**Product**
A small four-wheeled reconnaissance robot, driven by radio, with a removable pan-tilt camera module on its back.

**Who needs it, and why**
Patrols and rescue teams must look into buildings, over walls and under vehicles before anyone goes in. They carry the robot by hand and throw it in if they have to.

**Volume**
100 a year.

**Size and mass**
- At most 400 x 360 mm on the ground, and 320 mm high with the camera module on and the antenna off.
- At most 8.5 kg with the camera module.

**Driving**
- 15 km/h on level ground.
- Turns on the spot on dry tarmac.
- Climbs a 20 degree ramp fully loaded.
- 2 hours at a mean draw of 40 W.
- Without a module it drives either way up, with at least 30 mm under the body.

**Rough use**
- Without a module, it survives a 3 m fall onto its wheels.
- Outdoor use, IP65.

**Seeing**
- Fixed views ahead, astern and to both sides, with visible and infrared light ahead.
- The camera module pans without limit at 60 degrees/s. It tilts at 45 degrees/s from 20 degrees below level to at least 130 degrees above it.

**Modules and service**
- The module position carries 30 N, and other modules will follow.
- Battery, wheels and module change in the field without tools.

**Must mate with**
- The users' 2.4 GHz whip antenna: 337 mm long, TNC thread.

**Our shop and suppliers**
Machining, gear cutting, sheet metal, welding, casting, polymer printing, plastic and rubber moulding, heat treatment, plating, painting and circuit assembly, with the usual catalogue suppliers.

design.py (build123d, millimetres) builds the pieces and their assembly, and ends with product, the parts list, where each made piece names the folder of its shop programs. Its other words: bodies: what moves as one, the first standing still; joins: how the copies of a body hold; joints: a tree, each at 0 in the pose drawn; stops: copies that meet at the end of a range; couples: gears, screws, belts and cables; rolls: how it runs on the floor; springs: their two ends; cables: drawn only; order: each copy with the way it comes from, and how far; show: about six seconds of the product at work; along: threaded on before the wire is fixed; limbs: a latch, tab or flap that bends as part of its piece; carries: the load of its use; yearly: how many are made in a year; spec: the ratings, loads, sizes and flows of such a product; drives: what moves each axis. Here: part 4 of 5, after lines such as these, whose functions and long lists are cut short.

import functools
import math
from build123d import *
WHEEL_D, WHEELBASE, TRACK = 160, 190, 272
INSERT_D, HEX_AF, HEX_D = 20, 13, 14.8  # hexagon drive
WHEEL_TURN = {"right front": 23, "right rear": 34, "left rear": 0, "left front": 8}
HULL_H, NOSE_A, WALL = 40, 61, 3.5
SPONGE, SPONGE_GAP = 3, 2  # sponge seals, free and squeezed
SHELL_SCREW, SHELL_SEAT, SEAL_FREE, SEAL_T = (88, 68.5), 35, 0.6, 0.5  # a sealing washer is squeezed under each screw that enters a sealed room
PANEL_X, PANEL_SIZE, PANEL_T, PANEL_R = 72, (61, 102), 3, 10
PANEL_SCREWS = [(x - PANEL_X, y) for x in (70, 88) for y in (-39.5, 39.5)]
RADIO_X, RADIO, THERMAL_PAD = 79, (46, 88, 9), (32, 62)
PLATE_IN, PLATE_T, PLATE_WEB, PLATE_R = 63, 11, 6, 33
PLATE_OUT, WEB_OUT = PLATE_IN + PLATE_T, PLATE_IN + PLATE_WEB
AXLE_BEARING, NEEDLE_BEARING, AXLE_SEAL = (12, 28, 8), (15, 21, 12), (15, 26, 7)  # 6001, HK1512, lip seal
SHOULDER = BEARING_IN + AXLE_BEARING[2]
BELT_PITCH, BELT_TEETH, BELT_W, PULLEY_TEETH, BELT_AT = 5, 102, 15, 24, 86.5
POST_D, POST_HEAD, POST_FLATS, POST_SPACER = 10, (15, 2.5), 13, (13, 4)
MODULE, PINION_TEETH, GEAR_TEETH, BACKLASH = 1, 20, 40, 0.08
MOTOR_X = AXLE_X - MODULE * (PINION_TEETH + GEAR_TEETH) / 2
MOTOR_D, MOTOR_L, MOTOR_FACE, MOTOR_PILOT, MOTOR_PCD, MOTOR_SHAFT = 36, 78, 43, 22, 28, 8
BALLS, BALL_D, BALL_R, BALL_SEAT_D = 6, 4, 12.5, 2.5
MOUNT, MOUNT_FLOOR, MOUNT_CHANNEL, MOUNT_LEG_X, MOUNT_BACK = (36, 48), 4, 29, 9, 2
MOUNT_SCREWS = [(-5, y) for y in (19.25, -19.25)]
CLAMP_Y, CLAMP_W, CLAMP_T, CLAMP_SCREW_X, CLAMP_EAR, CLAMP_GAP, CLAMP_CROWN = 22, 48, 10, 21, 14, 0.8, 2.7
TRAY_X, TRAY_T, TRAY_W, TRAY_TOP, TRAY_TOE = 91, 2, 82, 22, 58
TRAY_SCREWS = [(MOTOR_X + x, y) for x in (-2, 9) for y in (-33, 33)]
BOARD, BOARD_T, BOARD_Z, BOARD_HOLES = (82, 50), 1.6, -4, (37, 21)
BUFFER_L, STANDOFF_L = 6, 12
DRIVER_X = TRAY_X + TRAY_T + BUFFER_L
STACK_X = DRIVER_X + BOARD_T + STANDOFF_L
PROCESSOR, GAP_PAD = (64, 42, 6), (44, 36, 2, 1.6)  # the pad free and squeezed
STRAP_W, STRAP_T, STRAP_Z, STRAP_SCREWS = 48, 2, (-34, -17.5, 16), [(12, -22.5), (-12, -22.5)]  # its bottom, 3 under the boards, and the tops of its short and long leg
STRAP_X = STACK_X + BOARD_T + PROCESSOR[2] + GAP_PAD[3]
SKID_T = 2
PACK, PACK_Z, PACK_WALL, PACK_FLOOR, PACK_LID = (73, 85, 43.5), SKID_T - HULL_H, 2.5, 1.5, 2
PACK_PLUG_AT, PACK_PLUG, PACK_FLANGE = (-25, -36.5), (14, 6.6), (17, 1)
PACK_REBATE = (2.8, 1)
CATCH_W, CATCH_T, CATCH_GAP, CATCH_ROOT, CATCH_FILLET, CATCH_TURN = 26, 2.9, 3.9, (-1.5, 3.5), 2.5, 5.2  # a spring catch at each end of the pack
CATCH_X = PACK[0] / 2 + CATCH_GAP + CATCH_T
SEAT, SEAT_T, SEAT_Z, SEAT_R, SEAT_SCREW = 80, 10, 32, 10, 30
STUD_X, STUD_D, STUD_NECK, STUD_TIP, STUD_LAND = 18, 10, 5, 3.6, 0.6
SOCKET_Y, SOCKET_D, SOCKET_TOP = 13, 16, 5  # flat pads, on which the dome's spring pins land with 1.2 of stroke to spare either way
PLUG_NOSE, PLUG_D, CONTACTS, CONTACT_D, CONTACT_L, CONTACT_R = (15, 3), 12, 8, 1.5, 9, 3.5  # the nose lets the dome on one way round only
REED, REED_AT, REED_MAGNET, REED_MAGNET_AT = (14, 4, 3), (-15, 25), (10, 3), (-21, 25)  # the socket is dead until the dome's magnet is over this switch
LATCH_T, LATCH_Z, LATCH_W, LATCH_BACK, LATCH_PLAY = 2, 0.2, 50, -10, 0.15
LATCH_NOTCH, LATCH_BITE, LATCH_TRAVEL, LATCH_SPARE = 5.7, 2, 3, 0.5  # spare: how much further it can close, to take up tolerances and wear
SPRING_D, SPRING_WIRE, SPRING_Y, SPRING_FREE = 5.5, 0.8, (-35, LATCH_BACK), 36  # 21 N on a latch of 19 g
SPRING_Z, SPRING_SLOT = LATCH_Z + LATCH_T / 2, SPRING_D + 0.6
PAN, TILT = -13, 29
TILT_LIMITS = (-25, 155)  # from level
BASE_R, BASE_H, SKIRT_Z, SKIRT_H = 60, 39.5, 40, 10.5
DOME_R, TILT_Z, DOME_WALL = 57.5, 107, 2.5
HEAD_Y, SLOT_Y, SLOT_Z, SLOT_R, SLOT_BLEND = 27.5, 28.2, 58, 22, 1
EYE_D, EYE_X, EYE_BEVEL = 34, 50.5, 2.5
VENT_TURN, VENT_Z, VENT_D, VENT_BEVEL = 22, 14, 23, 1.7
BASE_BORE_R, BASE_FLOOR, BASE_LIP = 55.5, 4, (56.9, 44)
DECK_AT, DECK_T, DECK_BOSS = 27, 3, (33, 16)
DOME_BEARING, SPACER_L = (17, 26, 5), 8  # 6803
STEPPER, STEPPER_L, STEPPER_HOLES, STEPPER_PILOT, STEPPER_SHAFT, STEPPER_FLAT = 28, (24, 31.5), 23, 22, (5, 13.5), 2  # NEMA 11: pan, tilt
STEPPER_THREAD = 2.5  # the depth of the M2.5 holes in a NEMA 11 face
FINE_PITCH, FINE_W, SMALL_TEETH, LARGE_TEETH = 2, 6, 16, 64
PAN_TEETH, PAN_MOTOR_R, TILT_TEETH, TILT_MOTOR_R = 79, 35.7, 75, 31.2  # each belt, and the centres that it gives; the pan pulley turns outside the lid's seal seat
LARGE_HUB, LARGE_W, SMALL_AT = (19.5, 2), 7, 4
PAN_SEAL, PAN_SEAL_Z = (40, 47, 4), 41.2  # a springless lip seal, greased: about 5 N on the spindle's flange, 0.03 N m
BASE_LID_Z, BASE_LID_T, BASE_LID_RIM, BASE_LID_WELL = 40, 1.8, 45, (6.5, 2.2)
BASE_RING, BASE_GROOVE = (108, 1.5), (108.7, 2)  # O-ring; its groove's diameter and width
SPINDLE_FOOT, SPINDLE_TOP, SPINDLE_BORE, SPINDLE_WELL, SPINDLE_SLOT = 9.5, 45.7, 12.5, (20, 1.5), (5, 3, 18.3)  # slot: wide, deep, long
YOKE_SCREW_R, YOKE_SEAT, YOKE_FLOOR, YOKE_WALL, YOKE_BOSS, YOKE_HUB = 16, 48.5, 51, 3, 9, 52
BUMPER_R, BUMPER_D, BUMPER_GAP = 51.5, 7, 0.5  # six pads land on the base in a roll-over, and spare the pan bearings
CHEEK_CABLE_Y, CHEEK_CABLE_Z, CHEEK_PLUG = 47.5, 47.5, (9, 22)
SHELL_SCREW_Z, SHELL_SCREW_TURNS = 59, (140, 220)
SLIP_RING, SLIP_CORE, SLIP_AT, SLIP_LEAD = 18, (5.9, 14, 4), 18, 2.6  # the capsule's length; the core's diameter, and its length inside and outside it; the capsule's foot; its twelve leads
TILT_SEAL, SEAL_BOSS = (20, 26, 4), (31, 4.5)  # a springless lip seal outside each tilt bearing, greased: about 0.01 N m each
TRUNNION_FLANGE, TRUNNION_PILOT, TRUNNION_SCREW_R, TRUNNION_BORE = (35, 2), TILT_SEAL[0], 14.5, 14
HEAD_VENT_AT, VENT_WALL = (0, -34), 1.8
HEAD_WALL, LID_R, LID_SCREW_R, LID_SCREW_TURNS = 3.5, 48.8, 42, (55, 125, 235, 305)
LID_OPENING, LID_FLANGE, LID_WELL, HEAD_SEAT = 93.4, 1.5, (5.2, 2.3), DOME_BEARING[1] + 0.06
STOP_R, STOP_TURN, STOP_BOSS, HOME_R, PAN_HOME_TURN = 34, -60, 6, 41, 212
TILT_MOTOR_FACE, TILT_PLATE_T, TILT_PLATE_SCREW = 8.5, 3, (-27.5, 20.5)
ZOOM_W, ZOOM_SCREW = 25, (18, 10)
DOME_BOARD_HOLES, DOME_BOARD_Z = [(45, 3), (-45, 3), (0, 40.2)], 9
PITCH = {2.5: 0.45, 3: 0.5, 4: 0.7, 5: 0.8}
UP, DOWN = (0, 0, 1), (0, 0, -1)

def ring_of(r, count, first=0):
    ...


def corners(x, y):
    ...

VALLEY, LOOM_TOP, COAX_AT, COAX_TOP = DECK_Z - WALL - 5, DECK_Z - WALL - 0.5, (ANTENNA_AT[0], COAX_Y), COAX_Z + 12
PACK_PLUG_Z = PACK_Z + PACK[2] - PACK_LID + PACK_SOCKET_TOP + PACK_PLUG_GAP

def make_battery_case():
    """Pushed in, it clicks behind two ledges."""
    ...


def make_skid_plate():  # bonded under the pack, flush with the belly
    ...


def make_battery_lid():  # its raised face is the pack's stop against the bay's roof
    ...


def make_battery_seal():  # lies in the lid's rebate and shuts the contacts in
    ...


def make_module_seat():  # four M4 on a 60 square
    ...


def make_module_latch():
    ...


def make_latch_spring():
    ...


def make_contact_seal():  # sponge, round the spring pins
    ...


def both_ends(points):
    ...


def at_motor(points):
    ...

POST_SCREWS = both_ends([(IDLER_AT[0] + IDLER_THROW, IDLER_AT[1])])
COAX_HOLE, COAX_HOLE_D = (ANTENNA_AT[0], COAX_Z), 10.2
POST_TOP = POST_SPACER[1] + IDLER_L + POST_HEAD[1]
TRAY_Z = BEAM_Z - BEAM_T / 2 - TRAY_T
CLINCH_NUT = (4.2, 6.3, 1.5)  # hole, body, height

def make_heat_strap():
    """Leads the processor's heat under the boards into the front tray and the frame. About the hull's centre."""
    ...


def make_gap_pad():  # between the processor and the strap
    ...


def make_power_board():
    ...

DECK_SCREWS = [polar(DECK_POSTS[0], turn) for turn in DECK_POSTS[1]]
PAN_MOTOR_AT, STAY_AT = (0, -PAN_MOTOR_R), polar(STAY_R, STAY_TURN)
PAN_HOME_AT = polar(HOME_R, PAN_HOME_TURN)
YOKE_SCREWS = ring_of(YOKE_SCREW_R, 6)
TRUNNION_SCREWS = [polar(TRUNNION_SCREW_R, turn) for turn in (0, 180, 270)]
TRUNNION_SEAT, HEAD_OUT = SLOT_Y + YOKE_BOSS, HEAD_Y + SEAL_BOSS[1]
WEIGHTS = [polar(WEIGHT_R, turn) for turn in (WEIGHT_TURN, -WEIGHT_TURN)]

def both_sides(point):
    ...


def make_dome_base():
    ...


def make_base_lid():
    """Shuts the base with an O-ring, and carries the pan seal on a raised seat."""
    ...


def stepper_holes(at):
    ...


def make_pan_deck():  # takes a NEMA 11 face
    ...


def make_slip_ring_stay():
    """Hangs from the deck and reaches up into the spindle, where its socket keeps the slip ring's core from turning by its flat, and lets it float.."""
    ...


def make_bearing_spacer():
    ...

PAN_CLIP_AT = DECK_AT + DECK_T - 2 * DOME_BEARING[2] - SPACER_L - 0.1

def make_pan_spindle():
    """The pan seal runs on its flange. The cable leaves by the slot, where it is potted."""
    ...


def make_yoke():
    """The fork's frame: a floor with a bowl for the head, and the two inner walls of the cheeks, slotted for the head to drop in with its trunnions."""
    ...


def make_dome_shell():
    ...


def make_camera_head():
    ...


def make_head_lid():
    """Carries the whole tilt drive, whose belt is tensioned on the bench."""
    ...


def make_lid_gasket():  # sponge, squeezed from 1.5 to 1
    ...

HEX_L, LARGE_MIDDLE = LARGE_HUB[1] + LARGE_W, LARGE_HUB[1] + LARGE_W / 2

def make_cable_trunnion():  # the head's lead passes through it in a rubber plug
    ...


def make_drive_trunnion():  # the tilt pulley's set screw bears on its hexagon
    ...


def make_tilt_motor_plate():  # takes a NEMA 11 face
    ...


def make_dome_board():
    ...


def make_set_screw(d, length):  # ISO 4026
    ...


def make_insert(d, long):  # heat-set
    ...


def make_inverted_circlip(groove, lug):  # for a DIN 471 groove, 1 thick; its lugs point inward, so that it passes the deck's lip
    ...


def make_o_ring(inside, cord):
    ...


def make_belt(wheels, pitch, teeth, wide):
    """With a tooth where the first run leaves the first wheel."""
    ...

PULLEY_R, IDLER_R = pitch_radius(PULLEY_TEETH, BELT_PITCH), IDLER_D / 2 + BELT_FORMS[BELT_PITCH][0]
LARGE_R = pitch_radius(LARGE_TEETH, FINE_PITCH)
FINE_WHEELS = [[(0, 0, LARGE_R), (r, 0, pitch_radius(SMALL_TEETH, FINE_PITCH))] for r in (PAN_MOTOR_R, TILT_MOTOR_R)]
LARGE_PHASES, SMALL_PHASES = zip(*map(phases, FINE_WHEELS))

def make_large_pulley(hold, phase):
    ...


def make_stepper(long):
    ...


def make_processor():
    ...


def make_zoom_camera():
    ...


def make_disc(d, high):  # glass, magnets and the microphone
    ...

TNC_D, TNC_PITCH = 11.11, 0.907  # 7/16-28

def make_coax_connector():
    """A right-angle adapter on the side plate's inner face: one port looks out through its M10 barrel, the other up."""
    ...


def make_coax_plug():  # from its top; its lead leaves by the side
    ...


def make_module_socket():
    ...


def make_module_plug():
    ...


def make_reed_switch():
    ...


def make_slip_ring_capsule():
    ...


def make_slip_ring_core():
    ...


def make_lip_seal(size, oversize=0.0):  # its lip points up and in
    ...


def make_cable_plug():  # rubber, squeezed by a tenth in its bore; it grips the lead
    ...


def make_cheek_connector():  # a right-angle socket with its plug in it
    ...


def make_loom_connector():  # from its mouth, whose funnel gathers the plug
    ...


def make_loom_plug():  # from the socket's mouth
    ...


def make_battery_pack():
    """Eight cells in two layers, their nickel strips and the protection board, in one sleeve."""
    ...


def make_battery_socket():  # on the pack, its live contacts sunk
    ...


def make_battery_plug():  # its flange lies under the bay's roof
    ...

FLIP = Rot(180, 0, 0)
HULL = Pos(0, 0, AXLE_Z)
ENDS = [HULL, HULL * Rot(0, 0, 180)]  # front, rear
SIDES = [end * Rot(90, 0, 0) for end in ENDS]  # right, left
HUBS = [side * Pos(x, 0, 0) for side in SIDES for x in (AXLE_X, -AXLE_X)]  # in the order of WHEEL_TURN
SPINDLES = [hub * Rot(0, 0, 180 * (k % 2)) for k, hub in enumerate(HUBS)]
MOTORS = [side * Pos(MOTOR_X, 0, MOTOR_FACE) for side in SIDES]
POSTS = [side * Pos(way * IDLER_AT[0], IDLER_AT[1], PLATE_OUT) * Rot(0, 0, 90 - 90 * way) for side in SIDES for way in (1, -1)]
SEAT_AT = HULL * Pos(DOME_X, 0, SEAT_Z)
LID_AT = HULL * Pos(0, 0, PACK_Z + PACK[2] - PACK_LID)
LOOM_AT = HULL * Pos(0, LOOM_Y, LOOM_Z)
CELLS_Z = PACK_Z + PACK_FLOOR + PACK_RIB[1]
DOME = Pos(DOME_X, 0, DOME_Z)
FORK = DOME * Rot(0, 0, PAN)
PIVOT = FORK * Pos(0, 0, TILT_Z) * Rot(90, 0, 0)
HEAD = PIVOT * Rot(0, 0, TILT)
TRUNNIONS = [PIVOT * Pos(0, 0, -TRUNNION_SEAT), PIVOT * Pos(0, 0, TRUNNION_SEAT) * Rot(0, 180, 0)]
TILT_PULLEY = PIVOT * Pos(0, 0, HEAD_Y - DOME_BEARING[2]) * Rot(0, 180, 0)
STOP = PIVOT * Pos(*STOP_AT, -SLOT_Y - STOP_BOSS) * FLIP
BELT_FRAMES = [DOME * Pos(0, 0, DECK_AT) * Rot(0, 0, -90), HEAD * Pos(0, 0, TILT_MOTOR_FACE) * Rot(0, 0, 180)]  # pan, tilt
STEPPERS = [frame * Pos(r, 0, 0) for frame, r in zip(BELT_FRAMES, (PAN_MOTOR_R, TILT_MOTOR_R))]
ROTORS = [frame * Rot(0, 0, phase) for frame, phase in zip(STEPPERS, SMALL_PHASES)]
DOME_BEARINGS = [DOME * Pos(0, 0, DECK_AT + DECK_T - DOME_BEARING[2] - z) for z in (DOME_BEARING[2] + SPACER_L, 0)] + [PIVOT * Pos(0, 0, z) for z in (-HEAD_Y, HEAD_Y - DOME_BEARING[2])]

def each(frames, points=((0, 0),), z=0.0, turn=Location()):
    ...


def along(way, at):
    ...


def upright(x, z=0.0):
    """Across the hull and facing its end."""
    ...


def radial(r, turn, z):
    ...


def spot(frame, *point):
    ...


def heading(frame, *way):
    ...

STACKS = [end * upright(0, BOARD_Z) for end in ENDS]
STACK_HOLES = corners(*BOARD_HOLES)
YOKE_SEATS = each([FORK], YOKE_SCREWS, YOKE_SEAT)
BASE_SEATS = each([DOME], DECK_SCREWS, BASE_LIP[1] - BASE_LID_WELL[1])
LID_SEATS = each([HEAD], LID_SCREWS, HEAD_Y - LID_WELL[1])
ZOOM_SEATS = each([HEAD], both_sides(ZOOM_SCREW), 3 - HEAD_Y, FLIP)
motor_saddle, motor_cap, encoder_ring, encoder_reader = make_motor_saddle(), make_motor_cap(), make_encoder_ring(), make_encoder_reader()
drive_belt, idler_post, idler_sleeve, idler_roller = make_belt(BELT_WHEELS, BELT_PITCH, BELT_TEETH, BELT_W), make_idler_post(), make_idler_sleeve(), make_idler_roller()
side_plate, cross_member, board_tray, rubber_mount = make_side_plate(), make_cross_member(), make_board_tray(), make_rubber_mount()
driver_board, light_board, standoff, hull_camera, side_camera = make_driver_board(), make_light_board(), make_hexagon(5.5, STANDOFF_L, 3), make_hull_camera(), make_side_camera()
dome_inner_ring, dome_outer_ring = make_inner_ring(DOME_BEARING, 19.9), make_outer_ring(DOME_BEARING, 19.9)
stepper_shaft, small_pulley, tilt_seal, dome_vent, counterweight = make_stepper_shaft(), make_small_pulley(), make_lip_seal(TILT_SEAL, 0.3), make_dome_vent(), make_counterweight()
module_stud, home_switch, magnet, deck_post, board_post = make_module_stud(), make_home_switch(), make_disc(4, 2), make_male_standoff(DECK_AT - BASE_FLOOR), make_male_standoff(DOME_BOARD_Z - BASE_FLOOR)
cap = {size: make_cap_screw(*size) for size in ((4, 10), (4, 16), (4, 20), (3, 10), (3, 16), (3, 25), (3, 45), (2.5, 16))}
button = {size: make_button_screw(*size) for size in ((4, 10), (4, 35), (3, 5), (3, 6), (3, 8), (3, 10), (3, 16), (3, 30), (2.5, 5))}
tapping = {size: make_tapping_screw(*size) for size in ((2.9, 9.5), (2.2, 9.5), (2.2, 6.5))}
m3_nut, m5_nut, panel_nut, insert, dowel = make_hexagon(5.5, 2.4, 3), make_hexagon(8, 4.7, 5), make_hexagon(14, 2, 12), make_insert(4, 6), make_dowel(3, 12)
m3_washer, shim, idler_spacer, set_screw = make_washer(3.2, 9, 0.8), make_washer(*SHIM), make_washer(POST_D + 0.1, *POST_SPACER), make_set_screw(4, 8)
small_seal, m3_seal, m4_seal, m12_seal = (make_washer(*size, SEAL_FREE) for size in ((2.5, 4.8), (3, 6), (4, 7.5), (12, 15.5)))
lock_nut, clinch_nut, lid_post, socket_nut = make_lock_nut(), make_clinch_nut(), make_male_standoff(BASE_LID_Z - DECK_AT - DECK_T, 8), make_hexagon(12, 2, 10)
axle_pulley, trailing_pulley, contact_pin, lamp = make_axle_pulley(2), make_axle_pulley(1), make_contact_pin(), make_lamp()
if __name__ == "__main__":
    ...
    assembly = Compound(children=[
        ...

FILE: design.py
        *[at * cap[3, 10] for at in each(MOTORS, ring_of(MOTOR_PCD / 2, 4, 45), MOUNT_FLOOR)],  # Motor screw
        *[at * cap[4, 16] for at in each(SIDES, at_motor(MOUNT_SCREWS), WEB_OUT)],  # Mount screw
        *[at * motor_saddle for at in each(SIDES, [(MOTOR_X, 0)], -CLAMP_Y - CLAMP_T / 2)],  # Motor saddle
        *[at * motor_cap for at in each(SIDES, [(MOTOR_X, 0)], -CLAMP_Y - CLAMP_T / 2)],  # Motor cap
        *[at * cap[3, 45] for at in each(ENDS, at_motor(both_ends([(CLAMP_SCREW_X, CLAMP_Y)])), CLAMP_EAR)],  # Clamp screw
        *[at * drive_belt for at in each(SIDES, z=BELT_AT)],  # Drive belt
        *[at * idler_post for at in POSTS],  # Idler post
        *[at * idler_sleeve for at in each(POSTS, z=POST_SPACER[1])],  # Idler sleeve
        *[at * idler_roller for at in each(POSTS, z=POST_SPACER[1] + 0.4)],  # Idler roller
        *[at * idler_spacer for at in POSTS],  # Idler spacer
        *[at * button[3, 30] for at in each(SIDES, POST_SCREWS, PLATE_OUT + POST_TOP)],  # Idler screw
        *[end * board_tray for end in ENDS],  # Board tray
        *[at * button[3, 8] for at in each(ENDS, TRAY_SCREWS, TRAY_Z, FLIP)],  # Tray screw
        *[at * rubber_mount for at in each(STACKS, STACK_HOLES, TRAY_X + TRAY_T)],  # Rubber mount
        *[at * m3_nut for at in each(STACKS, STACK_HOLES, TRAY_X, FLIP)],  # Mount nut
        *[at * driver_board for at in each(STACKS, z=DRIVER_X)],  # Driver board
        *[at * standoff for at in each(STACKS, STACK_HOLES, DRIVER_X + BOARD_T)],  # Standoff
        STACKS[0] * Pos(0, 0, STACK_X) * make_processor(),  # Processor module-1
        STACKS[1] * Pos(0, 0, STACK_X) * make_power_board(),  # Power board-1
        STACKS[0] * Pos(0, 0, STRAP_X - (GAP_PAD[2] + GAP_PAD[3]) / 2) * make_gap_pad(),  # Gap pad-1
        HULL * make_heat_strap(),  # Heat strap-1
        *[at * clinch_nut for at in each([HULL * upright(TRAY_X)], STRAP_SCREWS, TRAY_T + STRAP_T)],  # Strap nut
        *[at * button[3, 6] for at in each([HULL * upright(TRAY_X)], STRAP_SCREWS, 0, FLIP)],  # Strap screw
        LOOM_AT * make_loom_connector(),  # Loom connector-1
        LOOM_AT * make_loom_plug(),  # Loom plug-1
        SIDES[0] * Pos(*COAX_HOLE, PLATE_IN) * make_coax_connector(),  # Coax connector-1
        HULL * Pos(*COAX_AT, COAX_TOP) * make_coax_plug(),  # Coax plug-1
        *[at * button[3, 5] for at in each(STACKS, STACK_HOLES, STACK_X + BOARD_T) + each([DOME], DOME_BOARD_HOLES, DOME_BOARD_Z + BOARD_T)],  # Board screw
        HULL * Pos(0, 0, PACK_Z) * make_battery_case(),  # Battery case-1
        HULL * Pos(0, 0, -HULL_H) * make_skid_plate(),  # Skid plate-1
        HULL * Pos(0, 0, CELLS_Z) * make_battery_pack(),  # Battery pack-1
        LID_AT * make_battery_lid(),  # Battery lid-1
        LID_AT * Pos(0, 0, PACK_LID - PACK_REBATE[1] - (SPONGE - SPONGE_GAP) / 2) * make_battery_seal(),  # Battery seal-1
        LID_AT * Pos(*PACK_PLUG_AT, 0) * make_battery_socket(),  # Battery socket-1
        HULL * Pos(*PACK_PLUG_AT, PACK_PLUG_Z) * make_battery_plug(),  # Battery plug-1
        *[at * insert for at in each([SEAT_AT], corners(SEAT_SCREW, SEAT_SCREW))],  # Threaded insert
        SEAT_AT * make_module_seat(),  # Module seat-1
        *[at * cap[4, 10] for at in each([SEAT_AT], corners(SEAT_SCREW, SEAT_SCREW), SEAT_T / 2)],  # Seat screw
        SEAT_AT * Pos(0, 0, LATCH_Z) * make_module_latch(),  # Module latch-1
        SEAT_AT * along((0, 1, 0), (0, SPRING_Y[0], SPRING_Z)) * make_latch_spring(),  # Latch spring-1
        SEAT_AT * Pos(0, SOCKET_Y, 0) * make_module_socket(),  # Module socket-1
        SEAT_AT * Pos(*REED_AT, -WALL) * make_reed_switch(),  # Reed switch-1
        DOME * make_dome_base(),  # Dome base-1
        *[at * module_stud for at in each([DOME], both_ends([(STUD_X, 0)]))],  # Module stud
        *[at * m5_nut for at in each([DOME], both_ends([(STUD_X, 0)]), BASE_FLOOR)],  # Stud nut
        DOME * Pos(0, SOCKET_Y, 0) * make_module_plug(),  # Module plug-1
        *[at * contact_pin for at in each([SEAT_AT * Pos(0, SOCKET_Y, 0)], ring_of(CONTACT_R, CONTACTS), SOCKET_TOP)],  # Contact pin
        SEAT_AT * Pos(0, SOCKET_Y, SOCKET_TOP - (SPONGE - SPONGE_GAP) / 2) * make_contact_seal(),  # Contact seal-1
        DOME * Pos(*REED_MAGNET_AT, BASE_FLOOR - REED_MAGNET[1]) * make_disc(*REED_MAGNET),  # Module magnet-1
        *[at * dome_vent for at in (DOME * radial(BASE_R - 3, VENT_TURN, VENT_Z), HEAD * Pos(*HEAD_VENT_AT, HEAD_Y - HEAD_WALL + VENT_WALL))],  # Dome vent
        *[at * board_post for at in each([DOME], DOME_BOARD_HOLES, BASE_FLOOR)],  # Board post
        DOME * Pos(0, 0, DOME_BOARD_Z) * make_dome_board(),  # Dome board-1
        *[at * deck_post for at in each([DOME], DECK_SCREWS, BASE_FLOOR)],  # Deck post
        DOME * Pos(0, 0, DECK_AT) * make_pan_deck(),  # Pan deck-1
        *[at * lid_post for at in each([DOME], DECK_SCREWS, DECK_AT + DECK_T)],  # Lid post
        DOME * make_base_lid(),  # Base lid-1
        DOME * Pos(0, 0, (BASE_LID_Z + BASE_LIP[1]) / 2) * make_o_ring(*BASE_RING),  # Base O-ring-1
        *[at * button[3, 8] for at in each(BASE_SEATS, z=SEAL_T)],  # Base lid screw
        *[at * dome_inner_ring for at in DOME_BEARINGS],  # Dome bearing inner ring
        *[at * dome_outer_ring for at in DOME_BEARINGS],  # Dome bearing outer ring
        DOME_BEARINGS[0] * Pos(0, 0, DOME_BEARING[2]) * make_bearing_spacer(),  # Bearing spacer-1
        FORK * Pos(0, 0, SPINDLE_TOP) * make_pan_spindle(),  # Pan spindle-1
        FORK * Pos(0, 0, PAN_CLIP_AT - 1) * make_inverted_circlip(16.2, 2.4),  # Spindle circlip-1
        FORK * Pos(0, 0, DECK_AT + DECK_T) * make_large_pulley("screws", LARGE_PHASES[0] - 90 - PAN),  # Pan pulley-1
        FORK * Pos(0, 0, SLIP_AT) * make_slip_ring_capsule(),  # Slip ring capsule-1
        DOME * Pos(0, 0, SLIP_AT) * make_slip_ring_core(),  # Slip ring core-1
        DOME * make_slip_ring_stay(),  # Slip ring stay-1
        DOME * Pos(*STAY_AT, DECK_AT + DECK_T) * tapping[2.2, 9.5],  # Stay screw-1
        DOME * Pos(0, 0, PAN_SEAL_Z) * make_lip_seal(PAN_SEAL),  # Pan seal-1
        STEPPERS[0] * make_stepper(STEPPER_L[0]),  # Pan motor-1
        STEPPERS[1] * make_stepper(STEPPER_L[1]),  # Tilt motor-1
        ROTORS[0] * stepper_shaft,  # Pan motor shaft-1
        ROTORS[1] * stepper_shaft,  # Tilt motor shaft-1
        *[at * button[2.5, 5] for at in each(STEPPERS, stepper_holes((0, 0)), DECK_T)],  # Stepper screw
        *[at * small_pulley for at in each(ROTORS, z=SMALL_AT)],  # Motor pulley
        BELT_FRAMES[0] * Pos(0, 0, SMALL_AT + 1 + LARGE_W / 2) * make_belt(FINE_WHEELS[0], FINE_PITCH, PAN_TEETH, FINE_W),  # Pan belt-1
        BELT_FRAMES[1] * Pos(0, 0, SMALL_AT + 1 + LARGE_W / 2) * make_belt(FINE_WHEELS[1], FINE_PITCH, TILT_TEETH, FINE_W),  # Dome belt-1
        *[at * home_switch for at in (DOME * Pos(*PAN_HOME_AT, DECK_AT + DECK_T) * Rot(0, 0, PAN_HOME_TURN), HEAD * Pos(0, HOME_R, HEAD_WALL - HEAD_Y) * Rot(0, 0, 90))],  # Home switch
        *[at * magnet for at in (FORK * Pos(0, -HOME_R, BASE_LIP[1] + BUMPER_GAP), FORK * along((0, 1, 0), (-HOME_R, SLOT_Y + YOKE_WALL - 2, TILT_Z)))],  # Home magnet
        FORK * make_yoke(),  # Yoke-1
        *[at * button[3, 16] for at in each(YOKE_SEATS, z=SEAL_T)],  # Yoke screw
        *[at * m3_seal for at in YOKE_SEATS + BASE_SEATS],  # Dome sealing washer
        FORK * make_dome_shell(),  # Dome shell-1
        *[FORK * radial(DOME_R - 0.5, turn, SHELL_SCREW_Z) * tapping[2.9, 9.5] for turn in SHELL_SCREW_TURNS],  # Dome screw
        TRUNNIONS[0] * make_cable_trunnion(),  # Cable trunnion-1
        TRUNNIONS[0] * Pos(0, 0, -TRUNNION_FLANGE[1]) * make_cable_plug(),  # Cable plug-1
        TRUNNIONS[1] * make_drive_trunnion(),  # Drive trunnion-1
        *[at * tapping[2.2, 6.5] for at in each(TRUNNIONS, TRUNNION_SCREWS, -TRUNNION_FLANGE[1], FLIP)],  # Trunnion screw
        TILT_PULLEY * make_large_pulley("hexagon", -TILT - LARGE_PHASES[1]),  # Tilt pulley-1
        TILT_PULLEY * along((0, 1, 0), (0, HEX_AF / 2 + 10, LARGE_MIDDLE)) * make_set_screw(3, 10),  # Tilt set screw-1
        FORK * Pos(0, CHEEK_CABLE_Y, YOKE_FLOOR + YOKE_WALL) * make_cheek_connector(),  # Cheek connector-1
        STOP * make_insert(3, 4),  # Stop insert-1
        STOP * button[3, 8],  # Stop pin-1
        HEAD * make_camera_head(),  # Camera head-1
        HEAD * Pos(0, 0, HEAD_Y) * make_head_lid(),  # Head lid-1
        *[at * tilt_seal for at in each([HEAD * FLIP, HEAD], z=HEAD_OUT - TILT_SEAL[2] - 0.2)],  # Tilt seal
        *[at * counterweight for at in each([HEAD], WEIGHTS)],  # Counterweight
        HEAD * Pos(0, 0, HEAD_Y - LID_FLANGE - 1.25) * make_lid_gasket(),  # Lid gasket-1
        *[at * tapping[2.2, 9.5] for at in each(LID_SEATS, z=SEAL_T)],  # Lid screw
        *[at * small_seal for at in LID_SEATS + ZOOM_SEATS],  # Head sealing washer
        HEAD * along((1, 0, 0), (EYE_X, 0, 0)) * make_disc(EYE_D - 0.2, 1.5),  # Dome window-1
        HEAD * make_zoom_camera(),  # Zoom camera-1
        *[at * cap[2.5, 16] for at in each(ZOOM_SEATS, z=SEAL_T)],  # Zoom camera screw
        HEAD * Pos(0, 0, TILT_MOTOR_FACE) * make_tilt_motor_plate(),  # Tilt motor plate-1
        *[at * tapping[2.2, 9.5] for at in each([HEAD], both_sides(TILT_PLATE_SCREW), TILT_MOTOR_FACE, FLIP)],  # Plate screw
    ])


# ---------------------------------------------------------------- The product


def copies(name, count, block=0):
    """The block-th run of count copies."""
    return [f"{name}-{block * count + k + 1}" for k in range(count)]


def made(name, material, finish):
    return {name: {"folder": name.lower().replace(" ", "_").replace("-", "_"), "material": material, "finish": finish}}


def unit(name, material, finish, grams, threads=()):
    return {"bought": name, "material": material, "finish": finish, "grams": grams, **({"threads": list(threads)} if threads else {})}


def thread(male, d, start, end, points=((0, 0),), pitch=None):
    return [{"male": male, "d": d, "pitch": pitch or PITCH[d], "from": [x, y, start], "to": [x, y, end]} for x, y in points]


def put(names, way, travel=60, **more):
    return {"put": [names] if isinstance(names, str) else names, "from": list(way), "travel": travel, **more}


def group(name, first, *steps):
    return {"group": name, "steps": [{"put": [first]}, *steps]}


def back(way):
    return [-v for v in way]


ALUMINIUM, GEAR_STEEL = "aluminium 6061-T6", "case-hardening steel 16MnCr5"
HULL_PAINT, DOME_PAINT, ANODISED = "#2a2d31 paint", "#1b1d20 paint", "#1b1d20 anodised"
MOTOR_NAME = "brushless DC motor 36 x 78, 12 V 100 W, 7200 rpm, with Hall sensors and 7:1 gearhead"  # held to 7000 rpm by its driver
PAN_MOTOR_NAME = "NEMA 11 stepper motor 28 x 24, 0.04 N m, 0.4 A, 24 ohm, shaft with flat"
TILT_MOTOR_NAME = "NEMA 11 stepper motor 28 x 31.5, 0.07 N m, 0.67 A, 5.6 ohm, shaft with flat"  # run at 0.42 A: 2 W, and 0.5 W while it holds
PIN_NAME = "press-in ball lock pin 6 x 10 with push button, head 16 x 4, stainless"
NEEDLE_NAME = "drawn cup needle bearing HK1512, 15 x 21 x 12"
IDLER_NAME = "smooth acetal idler roller 30 x 17 on two 6700 ball bearings with spacer, bore 10"
ENCODER_NAME = "incremental magnetic encoder 5 V: pole ring 32 on an aluminium hub, bore 12, and read head"
SLIP_NAME = "capsule slip ring 12.4 mm, 12 ways 2 A, with video pair"
PLUG_NAME = "sealed spring-pin plug 12 mm, 8 pins of 3 A and 0.8 N with 2.5 mm of stroke"

PIECES = {
    **made("Lower shell", "PA12", HULL_PAINT),
    **made("Upper shell", "PA12", HULL_PAINT),
    **made("Right cover", "PA12", HULL_PAINT),
    **made("Left cover", "PA12", HULL_PAINT),
    **made("Side gasket", "foam", "black rubber"),
    **made("Lid gasket", "foam", "black rubber"),
    **made("Panel gasket", "foam", "black rubber"),
    **made("Nose gasket", "silicone", "black rubber"),
    **made("Tail gasket", "silicone", "black rubber"),
    **made("Camera window", "PC", "clear"),
    **made("Lamp window", "PC", "clear"),
    **made("Side window", "PC", "clear"),
    **made("Nose panel", ALUMINIUM, "#3a3c3e paint"),
    **made("Thermal pad", "silicone", "grey rubber"),  # this and the next: ceramic-filled, 3 W/(m K)
    **made("Gap pad", "silicone", "grey rubber"),
    **made("Heat strap", "aluminium 1050-H14", "aluminium"),
    **made("Wheel", "TPU", "#232425 plastic"),  # 64 Shore D, 250 MPa
    **made("Tyre", "rubber NR", "black rubber"),
    **made("Hub insert", "aluminium 7075-T6", ANODISED),
    **made("Side plate", ALUMINIUM, "aluminium"),
    **made("Cross-member", ALUMINIUM, "aluminium"),
    **made("Tie rod", "aluminium 7075-T6", "aluminium"),
    **made("Gear guard", "PA12", "white plastic"),
    **made("Encoder guard", "PA12", "white plastic"),
    **made("Camera arm", "PA12", "white plastic"),
    **made("Axle", GEAR_STEEL, "nickel"),
    **made("Axle housing", ALUMINIUM, ANODISED),
    **made("Clutch hub", GEAR_STEEL, "blackened steel"),
    **made("Clutch gear", GEAR_STEEL, "blackened steel"),
    **made("Pressure disc", "tool steel O1", "blackened steel"),
    **made("Pinion", GEAR_STEEL, "blackened steel"),
    **made("Motor mount", ALUMINIUM, "aluminium"),
    **made("Motor saddle", ALUMINIUM, "aluminium"),
    **made("Motor cap", ALUMINIUM, "aluminium"),
    **made("Idler post", "aluminium 7075-T6", "aluminium"),
    **made("Board tray", "aluminium 5052-H32", "aluminium"),
    **made("Driver board", "FR4", "green plastic"),
    **made("Power board", "FR4", "green plastic"),
    **made("Light board", "FR4", "white plastic"),
    **made("Dome board", "FR4", "green plastic"),
    **made("Battery case", "PA12", HULL_PAINT),
    **made("Battery lid", "PA12", HULL_PAINT),
    **made("Battery seal", "foam", "black rubber"),
    **made("Contact seal", "foam", "black rubber"),
    **made("Skid plate", "aluminium 7075-T6", ANODISED),
    **made("Module seat", ALUMINIUM, ANODISED),
    **made("Module latch", "stainless steel 420", "blackened steel"),
    **made("Latch spring", "stainless steel 304", "stainless steel"),
    "Module stud": {**made("Module stud", "stainless steel 303", "stainless steel")["Module stud"], "threads": thread(True, 5, 10, 2)},
    **made("Dome base", ALUMINIUM, DOME_PAINT),
    **made("Base lid", ALUMINIUM, ANODISED),
    **made("Pan deck", ALUMINIUM, "aluminium"),
    **made("Bearing spacer", ALUMINIUM, "aluminium"),
    **made("Pan spindle", ALUMINIUM, "aluminium"),
    **made("Slip ring stay", "PA12", "white plastic"),
    **made("Counterweight", "brass C360", "brass"),
    **made("Yoke", "PA12", DOME_PAINT),
    **made("Dome shell", "PA12", DOME_PAINT),
    **made("Cable trunnion", ALUMINIUM, "aluminium"),
    **made("Drive trunnion", ALUMINIUM, "aluminium"),
    **made("Camera head", "PA12", DOME_PAINT),
    **made("Head lid", "PA12", DOME_PAINT),
    **made("Tilt motor plate", "aluminium 5052-H32", "aluminium"),
    "Drive motor": unit(MOTOR_NAME, "steel", "bright steel", 315, thread(False, 3, 0, -7, ring_of(MOTOR_PCD / 2, 4, 45))),
    "Drive motor shaft": unit(MOTOR_NAME, "steel", "bright steel", 15),
    "Drive belt": {**unit("timing belt HTD 5M, 15 wide, endless, 510 long, 102 teeth", "rubber", "black rubber", 30), "flexible": True},
    **{name: unit(f"timing pulley HTD 5M, 24 teeth, 15 wide, {flanges}, bore 15 with keyway and M4", "glass-filled PC on an aluminium hub", "black plastic", grams,
                  [{"male": False, "d": 4, "pitch": PITCH[4], "from": [0, PULLEY_R - 3, BELT_AT - SHOULDER], "to": [0, NEEDLE_BEARING[0] / 2, BELT_AT - SHOULDER]}])
       for name, flanges, grams in (("Axle pulley", "two flanges", 29), ("Trailing pulley", "one flange", 28))},
    "Idler sleeve": unit(IDLER_NAME, "bearing steel", "bright steel", 2.5),
    "Idler roller": unit(IDLER_NAME, "acetal and bearing steel", "black plastic", 14),
    "Axle bearing inner ring": {"bought": "BEARING 6001"},
    "Axle bearing outer ring": {"bought": "BEARING 6001"},
    "Needle bearing cup": unit(NEEDLE_NAME, "case-hardened sheet steel", "bright steel", 6.05),
    "Needle bearing needles": unit(NEEDLE_NAME, "bearing steel 100Cr6", "bright steel", 4.95),
    "Shaft seal": unit("rotary shaft seal 15 x 26 x 7, type A, nbr", "rubber", "black rubber", 5.5),
    "Housing O-ring": {"bought": "ORING 29x2.5"},
    "Base O-ring": {"bought": "ORING 108x1.5"},
    "Axle circlip": {**unit("shaft circlip DIN 471 12 x 1, groove 11.5 x 1.1", "spring steel", "blackened steel", 0.5), "flexible": True},
    "Spindle circlip": {**unit("inverted shaft circlip AV 17 x 1, groove 16.2 x 1.1", "spring steel", "blackened steel", 0.8), "flexible": True},
    "Pulley key": unit("parallel key DIN6885 A 5 x 5 x 16, steel C45", "steel C45", "bright steel", 2.9),
    "Clutch key": unit("parallel key DIN6885 A 4 x 4 x 8, steel C45", "steel C45", "bright steel", 0.9),
    "Clutch ball": {"bought": "BALL 4"},
    "Disc spring": unit("disc spring DIN 2093 C, 25 x 12.2 x 0.7, 600 N", "spring steel 51CrV4", "blackened steel", 2.05),
    "Clutch shim": unit("shim ring 12 x 18 x 0.5, steel, DIN 988", "steel", "bright steel", 0.55),
    "Encoder ring": unit(ENCODER_NAME, "aluminium and bonded ferrite", "black plastic", 15),
    "Encoder reader": unit(ENCODER_NAME, "aluminium", "aluminium", 6),
    "Ball lock pin": unit(PIN_NAME, "stainless steel 304", "stainless steel", 9),
    "Lock button": unit(PIN_NAME, "stainless steel 304", "stainless steel", 2.5),
    "Rubber mount": unit("rubber buffer mount 8 x 6 M3, two studs 6 mm", "rubber and zinc steel", "black rubber", 1.5, thread(True, 3, 0, -6) + thread(True, 3, BUFFER_L, BUFFER_L + 6)),
    "Standoff": unit("hexagon standoff M3 x 12, 5.5 across flats, brass", "brass", "brass", 2, thread(False, 3, 0, STANDOFF_L)),
    "Processor module": unit("video processor module 5 V 6 W with heat spreader: five camera inputs, inertial sensor, CAN, RS-485, Ethernet", "FR4 and aluminium", "black anodised aluminium", 65),
    "Radio": unit("COFDM radio module 2.4 GHz, 12 V 6 W, in an aluminium case", "aluminium", "aluminium", 75, thread(False, 3, RADIO[2], RADIO[2] - 7, [(PANEL_X + x - RADIO_X, y) for x, y in PANEL_SCREWS])),
    "Satellite receiver": unit("GNSS receiver with 25 mm patch antenna, 5 V 0.2 W", "ceramic and FR4", "#c9b79c plastic", 14),
    "Hull camera": unit("HD board camera 5 V 1 W with wide-angle lens and foot", "aluminium and glass", "black plastic", 22),
    "Side camera": unit("bullet camera 12 mm, 5 V 0.4 W, wide-angle", "aluminium and glass", "black plastic", 4),
    "Microphone": unit("electret microphone 6 x 2.7 with waterproof membrane", "aluminium", "aluminium", 0.3),
    "White lamp": unit("white LED 3.5 x 3.5 x 2, 3 V, run at 0.17 A", "ceramic and silicone", "yellow plastic", 0.05),
    "Infrared lamp": unit("infrared LED 850 nm, 3.5 x 3.5 x 2, 3 V, run at 0.17 A", "ceramic and silicone", "black plastic", 0.05),
    "Main switch": unit("latching push switch M12, IP67, 2 A 36 V", "stainless steel", "blackened steel", 8, thread(True, 12, 0, -6, pitch=0.75)),
    "Hull vent": unit("membrane vent M12 x 0.75, IP67", "PA6", "black plastic", 2, thread(True, 12, 0, -6, pitch=0.75)),
    "Dome vent": unit("snap-in membrane vent 10 mm with its seal, IP67", "PA6", "black plastic", 1),
    "Panel nut": unit("thin panel nut M12x0.75, hexagon 14, 2 thick, brass", "brass", "nickel", 1.07, thread(False, 12, 0, 2, pitch=0.75)),
    "Socket nut": unit("thin panel nut M10x0.75, hexagon 12, 2 thick, brass", "brass", "nickel", 0.8, thread(False, 10, 0, 2, pitch=0.75)),
    "Antenna socket": unit("TNC bulkhead socket, sealed, right-angle", "brass", "nickel", 16, thread(True, 10, 0, -17, pitch=0.75) + thread(True, TNC_D, 1, 11, pitch=TNC_PITCH)),
    "Antenna": unit("2.4 GHz whip antenna 337 mm with TNC plug", "TPU over a brass core", "#1b1d20 plastic", 55, thread(False, TNC_D, 0, 11, pitch=TNC_PITCH)),
    "Battery pack": unit("lithium-ion battery pack 4S2P 18650, 14.8 V 6 Ah 89 Wh, 30 A, with protection board and thermistor", "cells in a PVC sleeve", "blue plastic", 400),
    "Battery plug": unit("battery plug, 2 pins 3.5 mm, 30 A, panel mount", "PA6 and gold-plated brass", "yellow plastic", 3),
    "Battery socket": unit("battery socket, 2 sunk contacts 3.5 mm, 30 A", "PA6 and gold-plated brass", "yellow plastic", 3),
    "Module socket": unit("sealed socket 16 mm with 8 flat gold pads, 3 A, for spring pins", "PBT and gold-plated brass", "black plastic", 8),
    "Module plug": unit(PLUG_NAME, "PBT and gold-plated brass", "black plastic", 4),
    "Contact pin": unit(PLUG_NAME, "gold-plated brass", "brass", 0.08),
    "Reed switch": unit("reed switch in a flat case 14 x 4 x 3, normally open, closes at 1.5 mT", "PA6 and glass", "black plastic", 0.4),
    "Module magnet": {"bought": "MAGNET 10x3"},
    "Loom connector": unit("blind-mate connector socket, 24 ways 2 A, floats 1 mm in its flange", "PA6", "black plastic", 4),
    "Loom plug": unit("blind-mate connector plug, 24 ways 2 A", "PA6", "black plastic", 3),
    "Coax connector": unit("BMA blind-mate right-angle bulkhead adapter 50 ohm, two floating jacks", "brass", "nickel", 11, thread(True, 10, 0, PLATE_WEB + 4, pitch=0.75)),
    "Coax plug": unit("BMA blind-mate right-angle plug 50 ohm, for RG178", "brass", "nickel", 2.5),
    "Antenna link": unit("semi-rigid coax 3.6 mm, 26 long, with BMA blind-mate plug", "copper and PTFE", "nickel", 2.5),
    "Cheek connector": unit("sealed circular connector pair 9 mm, 12 ways 1 A, right-angle socket", "PA6 and gold-plated brass", "black plastic", 3),
    "Strap nut": unit("self-clinching nut M3 for a 4.2 hole in 1.4 mm sheet, steel", "steel", "zinc steel", 0.35, thread(False, 3, CLINCH_NUT[2], -1.4)),
    "Pan motor": unit(PAN_MOTOR_NAME, "laminated steel", "black paint", 72, thread(False, 2.5, 0, -STEPPER_THREAD, stepper_holes((0, 0)))),
    "Pan motor shaft": unit(PAN_MOTOR_NAME, "stainless steel 303", "bright steel", 4),
    "Tilt motor": unit(TILT_MOTOR_NAME, "laminated steel", "black paint", 106, thread(False, 2.5, 0, -STEPPER_THREAD, stepper_holes((0, 0)))),
    "Tilt motor shaft": unit(TILT_MOTOR_NAME, "stainless steel 303", "bright steel", 4),
    "Motor pulley": unit("timing pulley GT2, 16 teeth, 6 wide, bore 5 with flat", "aluminium", "aluminium", 1.5),
    "Pan pulley": unit("timing pulley GT2, 64 teeth, 6 wide, bore 17, six M3", "aluminium", "aluminium", 20, thread(False, 3, HEX_L, LARGE_HUB[1], YOKE_SCREWS)),
    "Tilt pulley": unit("timing pulley GT2, 64 teeth, 6 wide, hexagon bore 13, with M3", "aluminium", "aluminium", 22,
                        [{"male": False, "d": 3, "pitch": PITCH[3], "from": [0, LARGE_R - 1.5, LARGE_MIDDLE], "to": [0, HEX_AF / 2, LARGE_MIDDLE]}]),
    "Dome belt": {**unit("timing belt GT2, 6 wide, endless, 150 long, 75 teeth", "rubber", "black rubber", 1.2), "flexible": True},
    "Pan belt": {**unit("timing belt GT2, 6 wide, endless, 158 long, 79 teeth", "rubber", "black rubber", 1.3), "flexible": True},
    "Dome bearing inner ring": {"bought": "BEARING 6803"},
    "Dome bearing outer ring": {"bought": "BEARING 6803"},
    "Slip ring capsule": unit(SLIP_NAME, "PC", "black plastic", 6),
    "Slip ring core": unit(SLIP_NAME, "PC and gold-plated brass", "brass", 3),
    "Pan seal": unit("sealing ring G 40 x 47 x 4, one lip without spring, nbr", "rubber", "black rubber", 3.3),
    "Tilt seal": unit("sealing ring G 20 x 26 x 4, one lip without spring, nbr", "rubber", "black rubber", 1.5),
    "Cable plug": unit("cable sealing plug for a 14 mm bore, one cable of 2.6, nbr", "rubber", "black rubber", 1),
    "Home switch": unit("Hall home switch 3.3 V", "PA6", "black plastic", 0.6),
    "Home magnet": {"bought": "MAGNET 4x2"},
    "Zoom camera": unit("zoom block camera 10x, HD, 12 V 2.5 W", "aluminium and glass", "black plastic", 85, thread(False, 2.5, -ZOOM_W / 2, 5 - ZOOM_W / 2, both_sides(ZOOM_SCREW))),
    "Dome window": unit("coated glass window 33.8 x 1.5", "glass", "clear", 3.4),
    "Deck post": unit("male-female hexagon standoff M3 x 23 + 3.5, brass", "brass", "brass", 4.6, thread(True, 3, 0, -3.5) + thread(False, 3, DECK_AT - BASE_FLOOR, DECK_AT - BASE_FLOOR - 7)),
    "Lid post": unit("male-female hexagon standoff M3 x 10 + 8, brass", "brass", "brass", 2.2, thread(True, 3, 0, -8) + thread(False, 3, 10, 3)),
    "Board post": unit("male-female hexagon standoff M3 x 5 + 3.5, brass", "brass", "brass", 1, thread(True, 3, 0, -3.5) + thread(False, 3, DOME_BOARD_Z - BASE_FLOOR, 0.5)),
    "Sealing washer": unit("sealing washer M4, 7.5 x 0.6, nbr on stainless", "rubber", "black rubber", 0.1),
    **dict.fromkeys(["Panel sealing washer", "Dome sealing washer"], unit("sealing washer M3, 6 x 0.6, nbr on stainless", "rubber", "black rubber", 0.06)),
    "Well sealing washer": unit("sealing washer M12, 15.5 x 0.6, nbr", "rubber", "black rubber", 0.06),
    "Head sealing washer": unit("sealing washer M2.5, 4.8 x 0.6, nbr on stainless", "rubber", "black rubber", 0.04),
    "Retainer washer": unit("large washer ISO7093 M3, 9 x 0.8, stainless", "stainless steel 304", "stainless steel", 0.35),
    "Idler spacer": unit("spacer ring 10.1 x 13 x 4, aluminium", "aluminium", "aluminium", 0.55),

    # Every machine thread without a lock nut is made up with medium thread lock, which also seals the posts and studs in the dome's floor
    **{name: {"bought": size} for size, names in {
        "ISO4762 M4x10": ["Seat screw"],
        "ISO4762 M4x16": ["Frame screw", "Mount screw"],
        "ISO4762 M4x20": ["Tie screw"],
        "ISO7380 M4x35": ["Housing screw"],
        "ISO4026 M4x8": ["Pulley set screw"],
        "ISO4026 M3x10": ["Tilt set screw"],
        "ISO7380 M3x30": ["Idler screw"],
        "ISO4762 M3x10": ["Motor screw"],
        "ISO4762 M3x16": ["Reader screw"],
        "ISO4762 M3x45": ["Clamp screw"],
        "ISO4762 M2.5x16": ["Zoom camera screw"],
        "ISO7380 M3x5": ["Board screw"],
        "ISO7380 M3x6": ["Strap screw", "Guard screw"],
        "ISO7380 M3x8": ["Retainer screw", "Tray screw", "Base lid screw", "Arm screw", "Stop pin"],
        "ISO7380 M3x16": ["Yoke screw"],
        "ISO7380 M2.5x5": ["Stepper screw"],
        "TAPPING 2.9x9.5": ["Camera screw", "Dome screw"],
        "TAPPING 2.2x9.5": ["Lid screw", "Plate screw", "Stay screw"],
        "TAPPING 2.2x6.5": ["Trunnion screw"],
        "ISO10511 M3": ["Nose nut"],
        "ISO4032 M3": ["Mount nut"],
        "ISO4032 M5": ["Stud nut"],
        "ISO2338 3x12": ["Dowel"],
        "INSERT M3x4": ["Stop insert"],
        "INSERT M4x6": ["Threaded insert"],
    }.items() for name in names},
    **{name: {"bought": size, "finish": "black zinc flake"} for name, size in {"Shell screw": "ISO7380 M4x10", "Nose screw": "ISO4762 M3x25", "Cover screw": "ISO7380 M4x10", "Panel screw": "ISO7380 M3x10"}.items()},
}

WHEELS = [f"{name} wheel" for name in WHEEL_TURN]
HANDS = ["right", "left"]
PULLEYS = [f"{name} pulley-{s}" for s in (1, 2) for name in ("Axle", "Trailing")]
BODIES, JOINTS, COUPLES, JOINS = {"frame": []}, [], [], []


def hinge(name, parent, frame, members, axis=None, **more):
    BODIES[name] = members
    JOINTS.append({"name": name, "type": "hinge", "on": parent, "moves": name, "at": spot(frame), "axis": axis or heading(frame, 0, 0, 1), **more})


def joined(how, *pairs):
    JOINS.extend([a, b, how] for a, b in pairs)


ACROSS = [0, 1, 0]
for k, name in enumerate(WHEELS):
    n, s = k + 1, k // 2 + 1
    members = [f"{piece}-{n}" for piece in ("Wheel", "Tyre", "Hub insert", "Ball lock pin", "Lock button", "Axle", "Pulley key", "Pulley set screw", "Axle bearing inner ring", "Axle circlip")] + [PULLEYS[k]]
    clutch = [f"{piece}-{s}" for piece in ("Clutch key", "Clutch hub", "Clutch gear", "Pressure disc", "Clutch shim")] + copies("Clutch ball", BALLS, s - 1) + copies("Disc spring", 2, s - 1)
    hinge(name, "frame", HUBS[k] * Pos(0, 0, TRACK / 2), members + ([f"Encoder ring-{s}"] if k % 2 else clutch), ACROSS)
    hinge(f"idler {n}", "frame", POSTS[k] * Pos(0, 0, BELT_AT - PLATE_OUT), [f"Idler roller-{n}"], ACROSS)
    COUPLES.append({"follows": f"idler {n}", "drive": WHEELS[k - k % 2], "between": [f"Idler roller-{n}", f"Axle pulley-{s}"], "belt": f"Drive belt-{s}", "crossed": True})  # it runs on the back of an open belt
    joined("glue", (f"Tyre-{n}", f"Wheel-{n}"))
    joined("snap", (f"Ball lock pin-{n}", f"Axle-{n}"), (f"Axle circlip-{n}", f"Axle-{n}"))
    joined("overmould", (f"Wheel-{n}", f"Hub insert-{n}"))
    joined("press", (f"Axle bearing inner ring-{n}", f"Axle-{n}"), (f"Axle bearing outer ring-{n}", f"Side plate-{s}"))
    joined("press", (f"Ball lock pin-{n}", f"Hub insert-{n}"), (f"Needle bearing cup-{n}", f"Axle housing-{n}"), (f"Shaft seal-{n}", f"Axle housing-{n}"))
for k, hand in enumerate(HANDS):
    s = k + 1
    hinge(f"{hand} motor", "frame", MOTORS[k], [f"Drive motor shaft-{s}", f"Pinion-{s}"], ACROSS)
    COUPLES.append({"follows": f"{hand} motor", "drive": WHEELS[2 * k], "ratio": -GEAR_TEETH / PINION_TEETH, "between": [f"Pinion-{s}", f"Clutch gear-{s}"]})
    COUPLES.append({"follows": WHEELS[2 * k + 1], "drive": WHEELS[2 * k], "between": [f"Trailing pulley-{s}", f"Axle pulley-{s}"], "belt": f"Drive belt-{s}"})
    joined("glue", (f"Pinion-{s}", f"Drive motor shaft-{s}"))  # the key drives, retaining compound keeps it on
    joined("press", *[(pin, f"Side plate-{s}") for pin in copies("Dowel", 4, k)])
    joined("glue", (f"Encoder ring-{s}", f"Axle-{2 * s}"), (f"Side window-{s}", f"{hand.title()} cover-1"), (f"Side camera-{s}", f"Camera arm-{s}"))

hinge("pan", "frame", DOME, [
    "Pan spindle-1", "Spindle circlip-1", "Pan pulley-1", "Yoke-1", "Dome shell-1", "Cable trunnion-1", "Drive trunnion-1", "Tilt pulley-1", "Tilt set screw-1", "Stop pin-1", "Stop insert-1", "Cheek connector-1", "Cable plug-1", "Slip ring capsule-1",
    *copies("Dome bearing inner ring", 4), *copies("Home magnet", 2), *copies("Yoke screw", 6), *copies("Dome sealing washer", 6), *copies("Dome screw", 2), *copies("Trunnion screw", 6)])
hinge("tilt", "pan", PIVOT, [
    "Camera head-1", "Head lid-1", "Lid gasket-1", *copies("Head sealing washer", 6), "Dome window-1", "Zoom camera-1", "Tilt motor plate-1", "Tilt motor-1", "Dome belt-1", "Home switch-2", "Dome vent-2", *copies("Tilt seal", 2), *copies("Counterweight", 2),
    *copies("Dome bearing outer ring", 2, 1), *copies("Lid screw", 4), *copies("Zoom camera screw", 2), *copies("Plate screw", 2), *copies("Stepper screw", 4, 1)], range=[limit - TILT for limit in TILT_LIMITS])
for k, (axis, parent, belt) in enumerate((("pan", "frame", "Pan belt-1"), ("tilt", "tilt", "Dome belt-1"))):
    shaft = f"{axis.title()} motor shaft-1"
    hinge(f"{axis} motor", parent, STEPPERS[k], [shaft, f"Motor pulley-{k + 1}"], heading(STEPPERS[k], 0, 0, 1 - 2 * k))
    COUPLES.append({"follows": f"{axis} motor", "drive": axis, "between": [f"Motor pulley-{k + 1}", f"{axis.title()} pulley-1"], "belt": belt})
    joined("glue", (f"Motor pulley-{k + 1}", shaft), (f"Dome bearing outer ring-{k + 1}", "Pan deck-1"), (f"Home magnet-{k + 1}", "Yoke-1"))
BODIES["battery"] = ["Battery case-1", "Skid plate-1", "Battery pack-1", "Battery lid-1", "Battery seal-1", "Battery socket-1"]
BODIES["module latch"] = ["Module latch-1"]
CATCHES = [{
    "name": name, "of": "Battery case-1", "at": spot(HULL, way * (CATCH_X - CATCH_T / 2), 0, CATCH_ROOT[0] - CATCH_FILLET), "axis": [0, way, 0], "range": [0, CATCH_TURN],
    "box": [[way * CATCH_X - CATCH_T - 1, -CATCH_W, -SKID_T], [way * CATCH_X + CATCH_T + 1, CATCH_W, CATCH_ROOT[0] - PACK_Z - CATCH_FILLET]],
} for name, way in (("front catch", 1), ("rear catch", -1))]
JOINTS += [
    {"name": "battery", "type": "slide", "on": "frame", "moves": "battery", "at": spot(HULL, 0, 0, PACK_Z), "axis": list(DOWN), "range": [0, 50], "after": {catch["name"]: CATCH_TURN for catch in CATCHES},
     "comes_out": True, "lifted": True, "holds_by": ["front catch", "Lower shell-1"]},
    {"name": "module latch", "type": "slide", "on": "frame", "moves": "module latch", "at": spot(SEAT_AT), "axis": [0, -1, 0], "range": [0, LATCH_TRAVEL]},
]
joined("press", *[(insert, "Upper shell-1") for insert in copies("Threaded insert", 4)], ("Stop insert-1", "Yoke-1"))  # knurled, and melted in
joined("press", ("Pan seal-1", "Base lid-1"), ("Tilt seal-1", "Camera head-1"), ("Tilt seal-2", "Head lid-1"), ("Cable plug-1", "Cable trunnion-1"), *[(nut, "Heat strap-1") for nut in copies("Strap nut", 2)])
joined("snap", ("Spindle circlip-1", "Pan spindle-1"), ("Dome vent-1", "Dome base-1"), ("Dome vent-2", "Head lid-1"))
joined("press", *[(pin, "Module plug-1") for pin in copies("Contact pin", CONTACTS)])
joined("glue", *[(piece, "Lower shell-1") for piece in ("Microphone-1", "Battery plug-1", "Loom connector-1")], ("Antenna link-1", "Right cover-1"))
joined("glue", *[(piece, "Upper shell-1") for piece in ("Satellite receiver-1", "Module socket-1", "Reed switch-1", "Loom plug-1", "Coax plug-1")])
joined("glue", ("Gap pad-1", "Processor module-1"), ("Contact seal-1", "Module plug-1"))  # both are self-adhesive
joined("glue", *[(f"{kind} lamp-{n + 1}", f"Light board-{n // 3 + 1}") for kind in ("White", "Infrared") for n in range(6)])  # soldered
joined("glue", ("Skid plate-1", "Battery case-1"), ("Battery pack-1", "Battery case-1"), ("Battery lid-1", "Battery case-1"), ("Battery seal-1", "Battery lid-1"), ("Battery socket-1", "Battery lid-1"))
joined("glue", ("Module plug-1", "Dome base-1"), ("Module magnet-1", "Dome base-1"), ("Slip ring capsule-1", "Pan spindle-1"), ("Home switch-1", "Pan deck-1"), ("Home switch-2", "Camera head-1"))
joined("glue", *[(weight, "Camera head-1") for weight in copies("Counterweight", 2)], ("Cheek connector-1", "Yoke-1"), ("Tilt pulley-1", "Drive trunnion-1"))
joined("glue", ("Dome window-1", "Camera head-1"), ("Dome bearing outer ring-3", "Camera head-1"), ("Dome bearing outer ring-4", "Head lid-1"))
joined("glue", *[(ring, "Pan spindle-1") for ring in copies("Dome bearing inner ring", 2)])  # against creep under the belt's pull; a weak retaining compound, which a puller undoes


def side_steps(k):
    """One side plate with its axles, clutch, motor and belt."""
    s, side, (front, rear) = k + 1, SIDES[k], (2 * k + 1, 2 * k + 2)
    out, inward = heading(side, 0, 0, 1), heading(side, 0, 0, -1)
    steps, aside = [put(copies("Dowel", 4, k), inward, 20)], []
    for n in (front, rear):
        steps.append(put([f"Axle bearing inner ring-{n}", f"Axle bearing outer ring-{n}"], out, 20))
        aside.append(group(f"axle {n}", f"Axle-{n}", put(f"Pulley key-{n}", heading(SPINDLES[n - 1], 1, 0, 0), 15), put(PULLEYS[n - 1], out, 80), put(f"Pulley set screw-{n}", heading(SPINDLES[n - 1], 0, 1, 0), 20)))
        aside.append(group(f"housing {n}", f"Axle housing-{n}", put([f"Needle bearing cup-{n}", f"Needle bearing needles-{n}"], out, 30), put(f"Shaft seal-{n}", out, 20), put(f"Housing O-ring-{n}", out, 20)))
        aside.append(group(f"idler {n}", f"Idler post-{n}", put([f"Idler sleeve-{n}", f"Idler roller-{n}"], inward, 30), put(f"Idler spacer-{n}", inward, 20)))
    aside.append(group(f"motor {s}", f"Motor mount-{s}", put([f"Drive motor-{s}", f"Drive motor shaft-{s}"], inward, 30), put(copies("Motor screw", 4, k), out, 30), put(f"Pinion-{s}", out, 30)))
    aside.append(group(f"arm {s}", f"Camera arm-{s}", put(f"Side camera-{s}", out, 20)))
    steps += [
        put(copies("Retainer washer", 4, k), out, 20),
        put(copies("Retainer screw", 4, k), out, 20),
        put([f"@axle {front}"], out, 40),
        put([f"@axle {rear}"], out, 40),
        {"put": [f"Clutch key-{s}"], "path": [heading(side, 2.8, 0, 0), heading(side, 0, 0, -25)]},
        put(f"Clutch hub-{s}", inward, 30),
        put(f"Clutch gear-{s}", inward, 30),
        put(copies("Clutch ball", BALLS, k), inward, 20),
        put(f"Pressure disc-{s}", inward, 20),
        *[put(spring, inward, 20) for spring in copies("Disc spring", 2, k)],
        put(f"Clutch shim-{s}", inward, 20),
        put(f"Encoder ring-{s}", inward, 30),
        put(copies("Axle circlip", 2, k), inward, 20),
        put(f"Encoder reader-{s}", inward, 30),
        put(copies("Reader screw", 2, k), inward, 30),
        put([f"Gear guard-{s}", f"Encoder guard-{s}"], inward, 30),
        put(copies("Guard screw", 4, k), inward, 30),
        put(f"@motor {s}", inward, 30),
        put(copies("Mount screw", 2, k), out, 30),
        *([put("Coax connector-1", inward, 30), put("Socket nut-2", out, 20)] if HANDS[k] == "right" else []),
        put(f"@arm {s}", out, 30),
        put(copies("Arm screw", 2, k), out, 50),
        {"put": [f"Drive belt-{s}"], "in_place": "wound"},  # each belt is endless: it is passed over the camera, hooked over the flanged pulley, and slid onto the other
        *[put(f"@idler {n}", out, 40) for n in (front, rear)],
        put(copies("Idler screw", 2, k), out, 40),
        put(f"@housing {front}", out, 80),
        put(f"@housing {rear}", out, 80),
        put(copies("Housing screw", 8, k), out, 50),
    ]
    return aside + [group(f"{HANDS[k]} side", f"Side plate-{s}", *steps)]


def stack_steps(k, top, *more):
    out = heading(ENDS[k], 1, 0, 0)
    return group(f"stack {k + 1}", f"Board tray-{k + 1}", put(copies("Rubber mount", 4, k), out, 20), put(copies("Mount nut", 4, k), back(out), 20),
                 put(f"Driver board-{k + 1}", out, 20), put(copies("Standoff", 4, k), out, 20), put(top, out, 20), put(copies("Board screw", 4, k), out, 20), *more)


def end_steps(k):
    """The clamp round a motor's tail, and the boards beside it."""
    s = k + 1
    return [
        *[{"put": [f"Motor {half}-{s}"], "path": [heading(ENDS[k], 0, 19, 0), heading(ENDS[k], -45, 0, 0), [0, 0, 70]]} for half in ("saddle", "cap")],
        put(copies("Clamp screw", 2, k), UP),
        put(f"@stack {s}", heading(ENDS[k], 1, 0, 0), 80),
        put(copies("Tray screw", 4, k), DOWN, 20),
    ]


def cover_steps(k):
    out = heading(SIDES[k], 0, 0, 1)
    return [put(f"Side gasket-{k + 1}", out, 90), put(f"@{HANDS[k]} cover", out, 90), *[put(copies(name, 6, k), out, 50) for name in ("Sealing washer", "Cover screw")]]


RIGHT, LEFT, AHEAD, ASTERN = (0, -1, 0), (0, 1, 0), (1, 0, 0), (-1, 0, 0)
LID_SIDE, CABLE_SIDE = heading(HEAD, 0, 0, 1), heading(HEAD, 0, 0, -1)
ORDER = [
    *side_steps(0),
    *side_steps(1),
    group("strap", "Heat strap-1", {"put": copies("Strap nut", 2), "path": [[5, 0, 0], [0, 0, 50]]}),
    stack_steps(0, "Processor module-1", put("Gap pad-1", AHEAD, 10), {"put": ["@strap"], "path": [[1, 0, 0], [0, 0, -60]]}, put(copies("Strap screw", 2), ASTERN, 20)),
    stack_steps(1, "Power board-1"),
    *[group(f"light {k + 1}", f"Light board-{k + 1}", put(copies("White lamp", 3, k) + copies("Infrared lamp", 3, k), AHEAD, 10)) for k in range(2)],
    group("nose glazing", "Nose gasket-1", put(["Camera window-1", *copies("Lamp window", 2)], AHEAD, 10)),
    group("tail glazing", "Tail gasket-1", put("Camera window-2", ASTERN, 10)),
    group("lower hull", "Lower shell-1", put("Battery plug-1", DOWN), put("Microphone-1", UP, 40), put(copies("Hull camera", 2), UP), put(copies("Camera screw", 4), UP, 50),
          put("Loom connector-1", UP, 30), put("@light 1", UP), put("@light 2", UP), put("@nose glazing", UP), put("@tail glazing", UP)),
    group("upper hull", "Upper shell-1", put(copies("Threaded insert", 4), UP, 20), put("Satellite receiver-1", DOWN, 50), put(copies("Well sealing washer", 2), UP, 20), put(["Main switch-1", "Hull vent-1"], UP, 30), put(copies("Panel nut", 2), DOWN, 40),
          put(["Module socket-1", "Reed switch-1", "Loom plug-1", "Coax plug-1"], DOWN, 50), put("Radio-1", DOWN, 50), put(["Thermal pad-1", "Panel gasket-1"], UP, 20), put("Nose panel-1", UP, 20), put(copies("Panel sealing washer", 4), UP, 20), put(copies("Panel screw", 4), UP, 20),
          put("Module latch-1", UP, 30), put("Latch spring-1", UP, 20), put("Module seat-1", UP, 30), put(copies("Seat screw", 4), UP, 20)),
    group("right cover", "Right cover-1", put("Side window-1", RIGHT, 10), put("Antenna socket-1", UP, 40), put("Socket nut-1", DOWN, 12), put("Antenna link-1", LEFT, 30)),
    group("left cover", "Left cover-1", put("Side window-2", LEFT, 10)),
    group("lid", "Battery lid-1", put("Battery socket-1", UP, 20), put("Battery seal-1", UP, 20)),
    group("battery", "Battery case-1", put("Skid plate-1", DOWN, 10), put("Battery pack-1", UP), put("@lid", UP, 20)),
    *[group(name, f"Wheel-{k + 1}", put(f"Hub insert-{k + 1}", heading(HUBS[k], 0, 0, -1), 40), put(f"Tyre-{k + 1}", heading(HUBS[k], 0, 0, 1), 50),
            put([f"Ball lock pin-{k + 1}", f"Lock button-{k + 1}"], heading(HUBS[k], 0, 0, 1), 40)) for k, name in enumerate(WHEELS)],
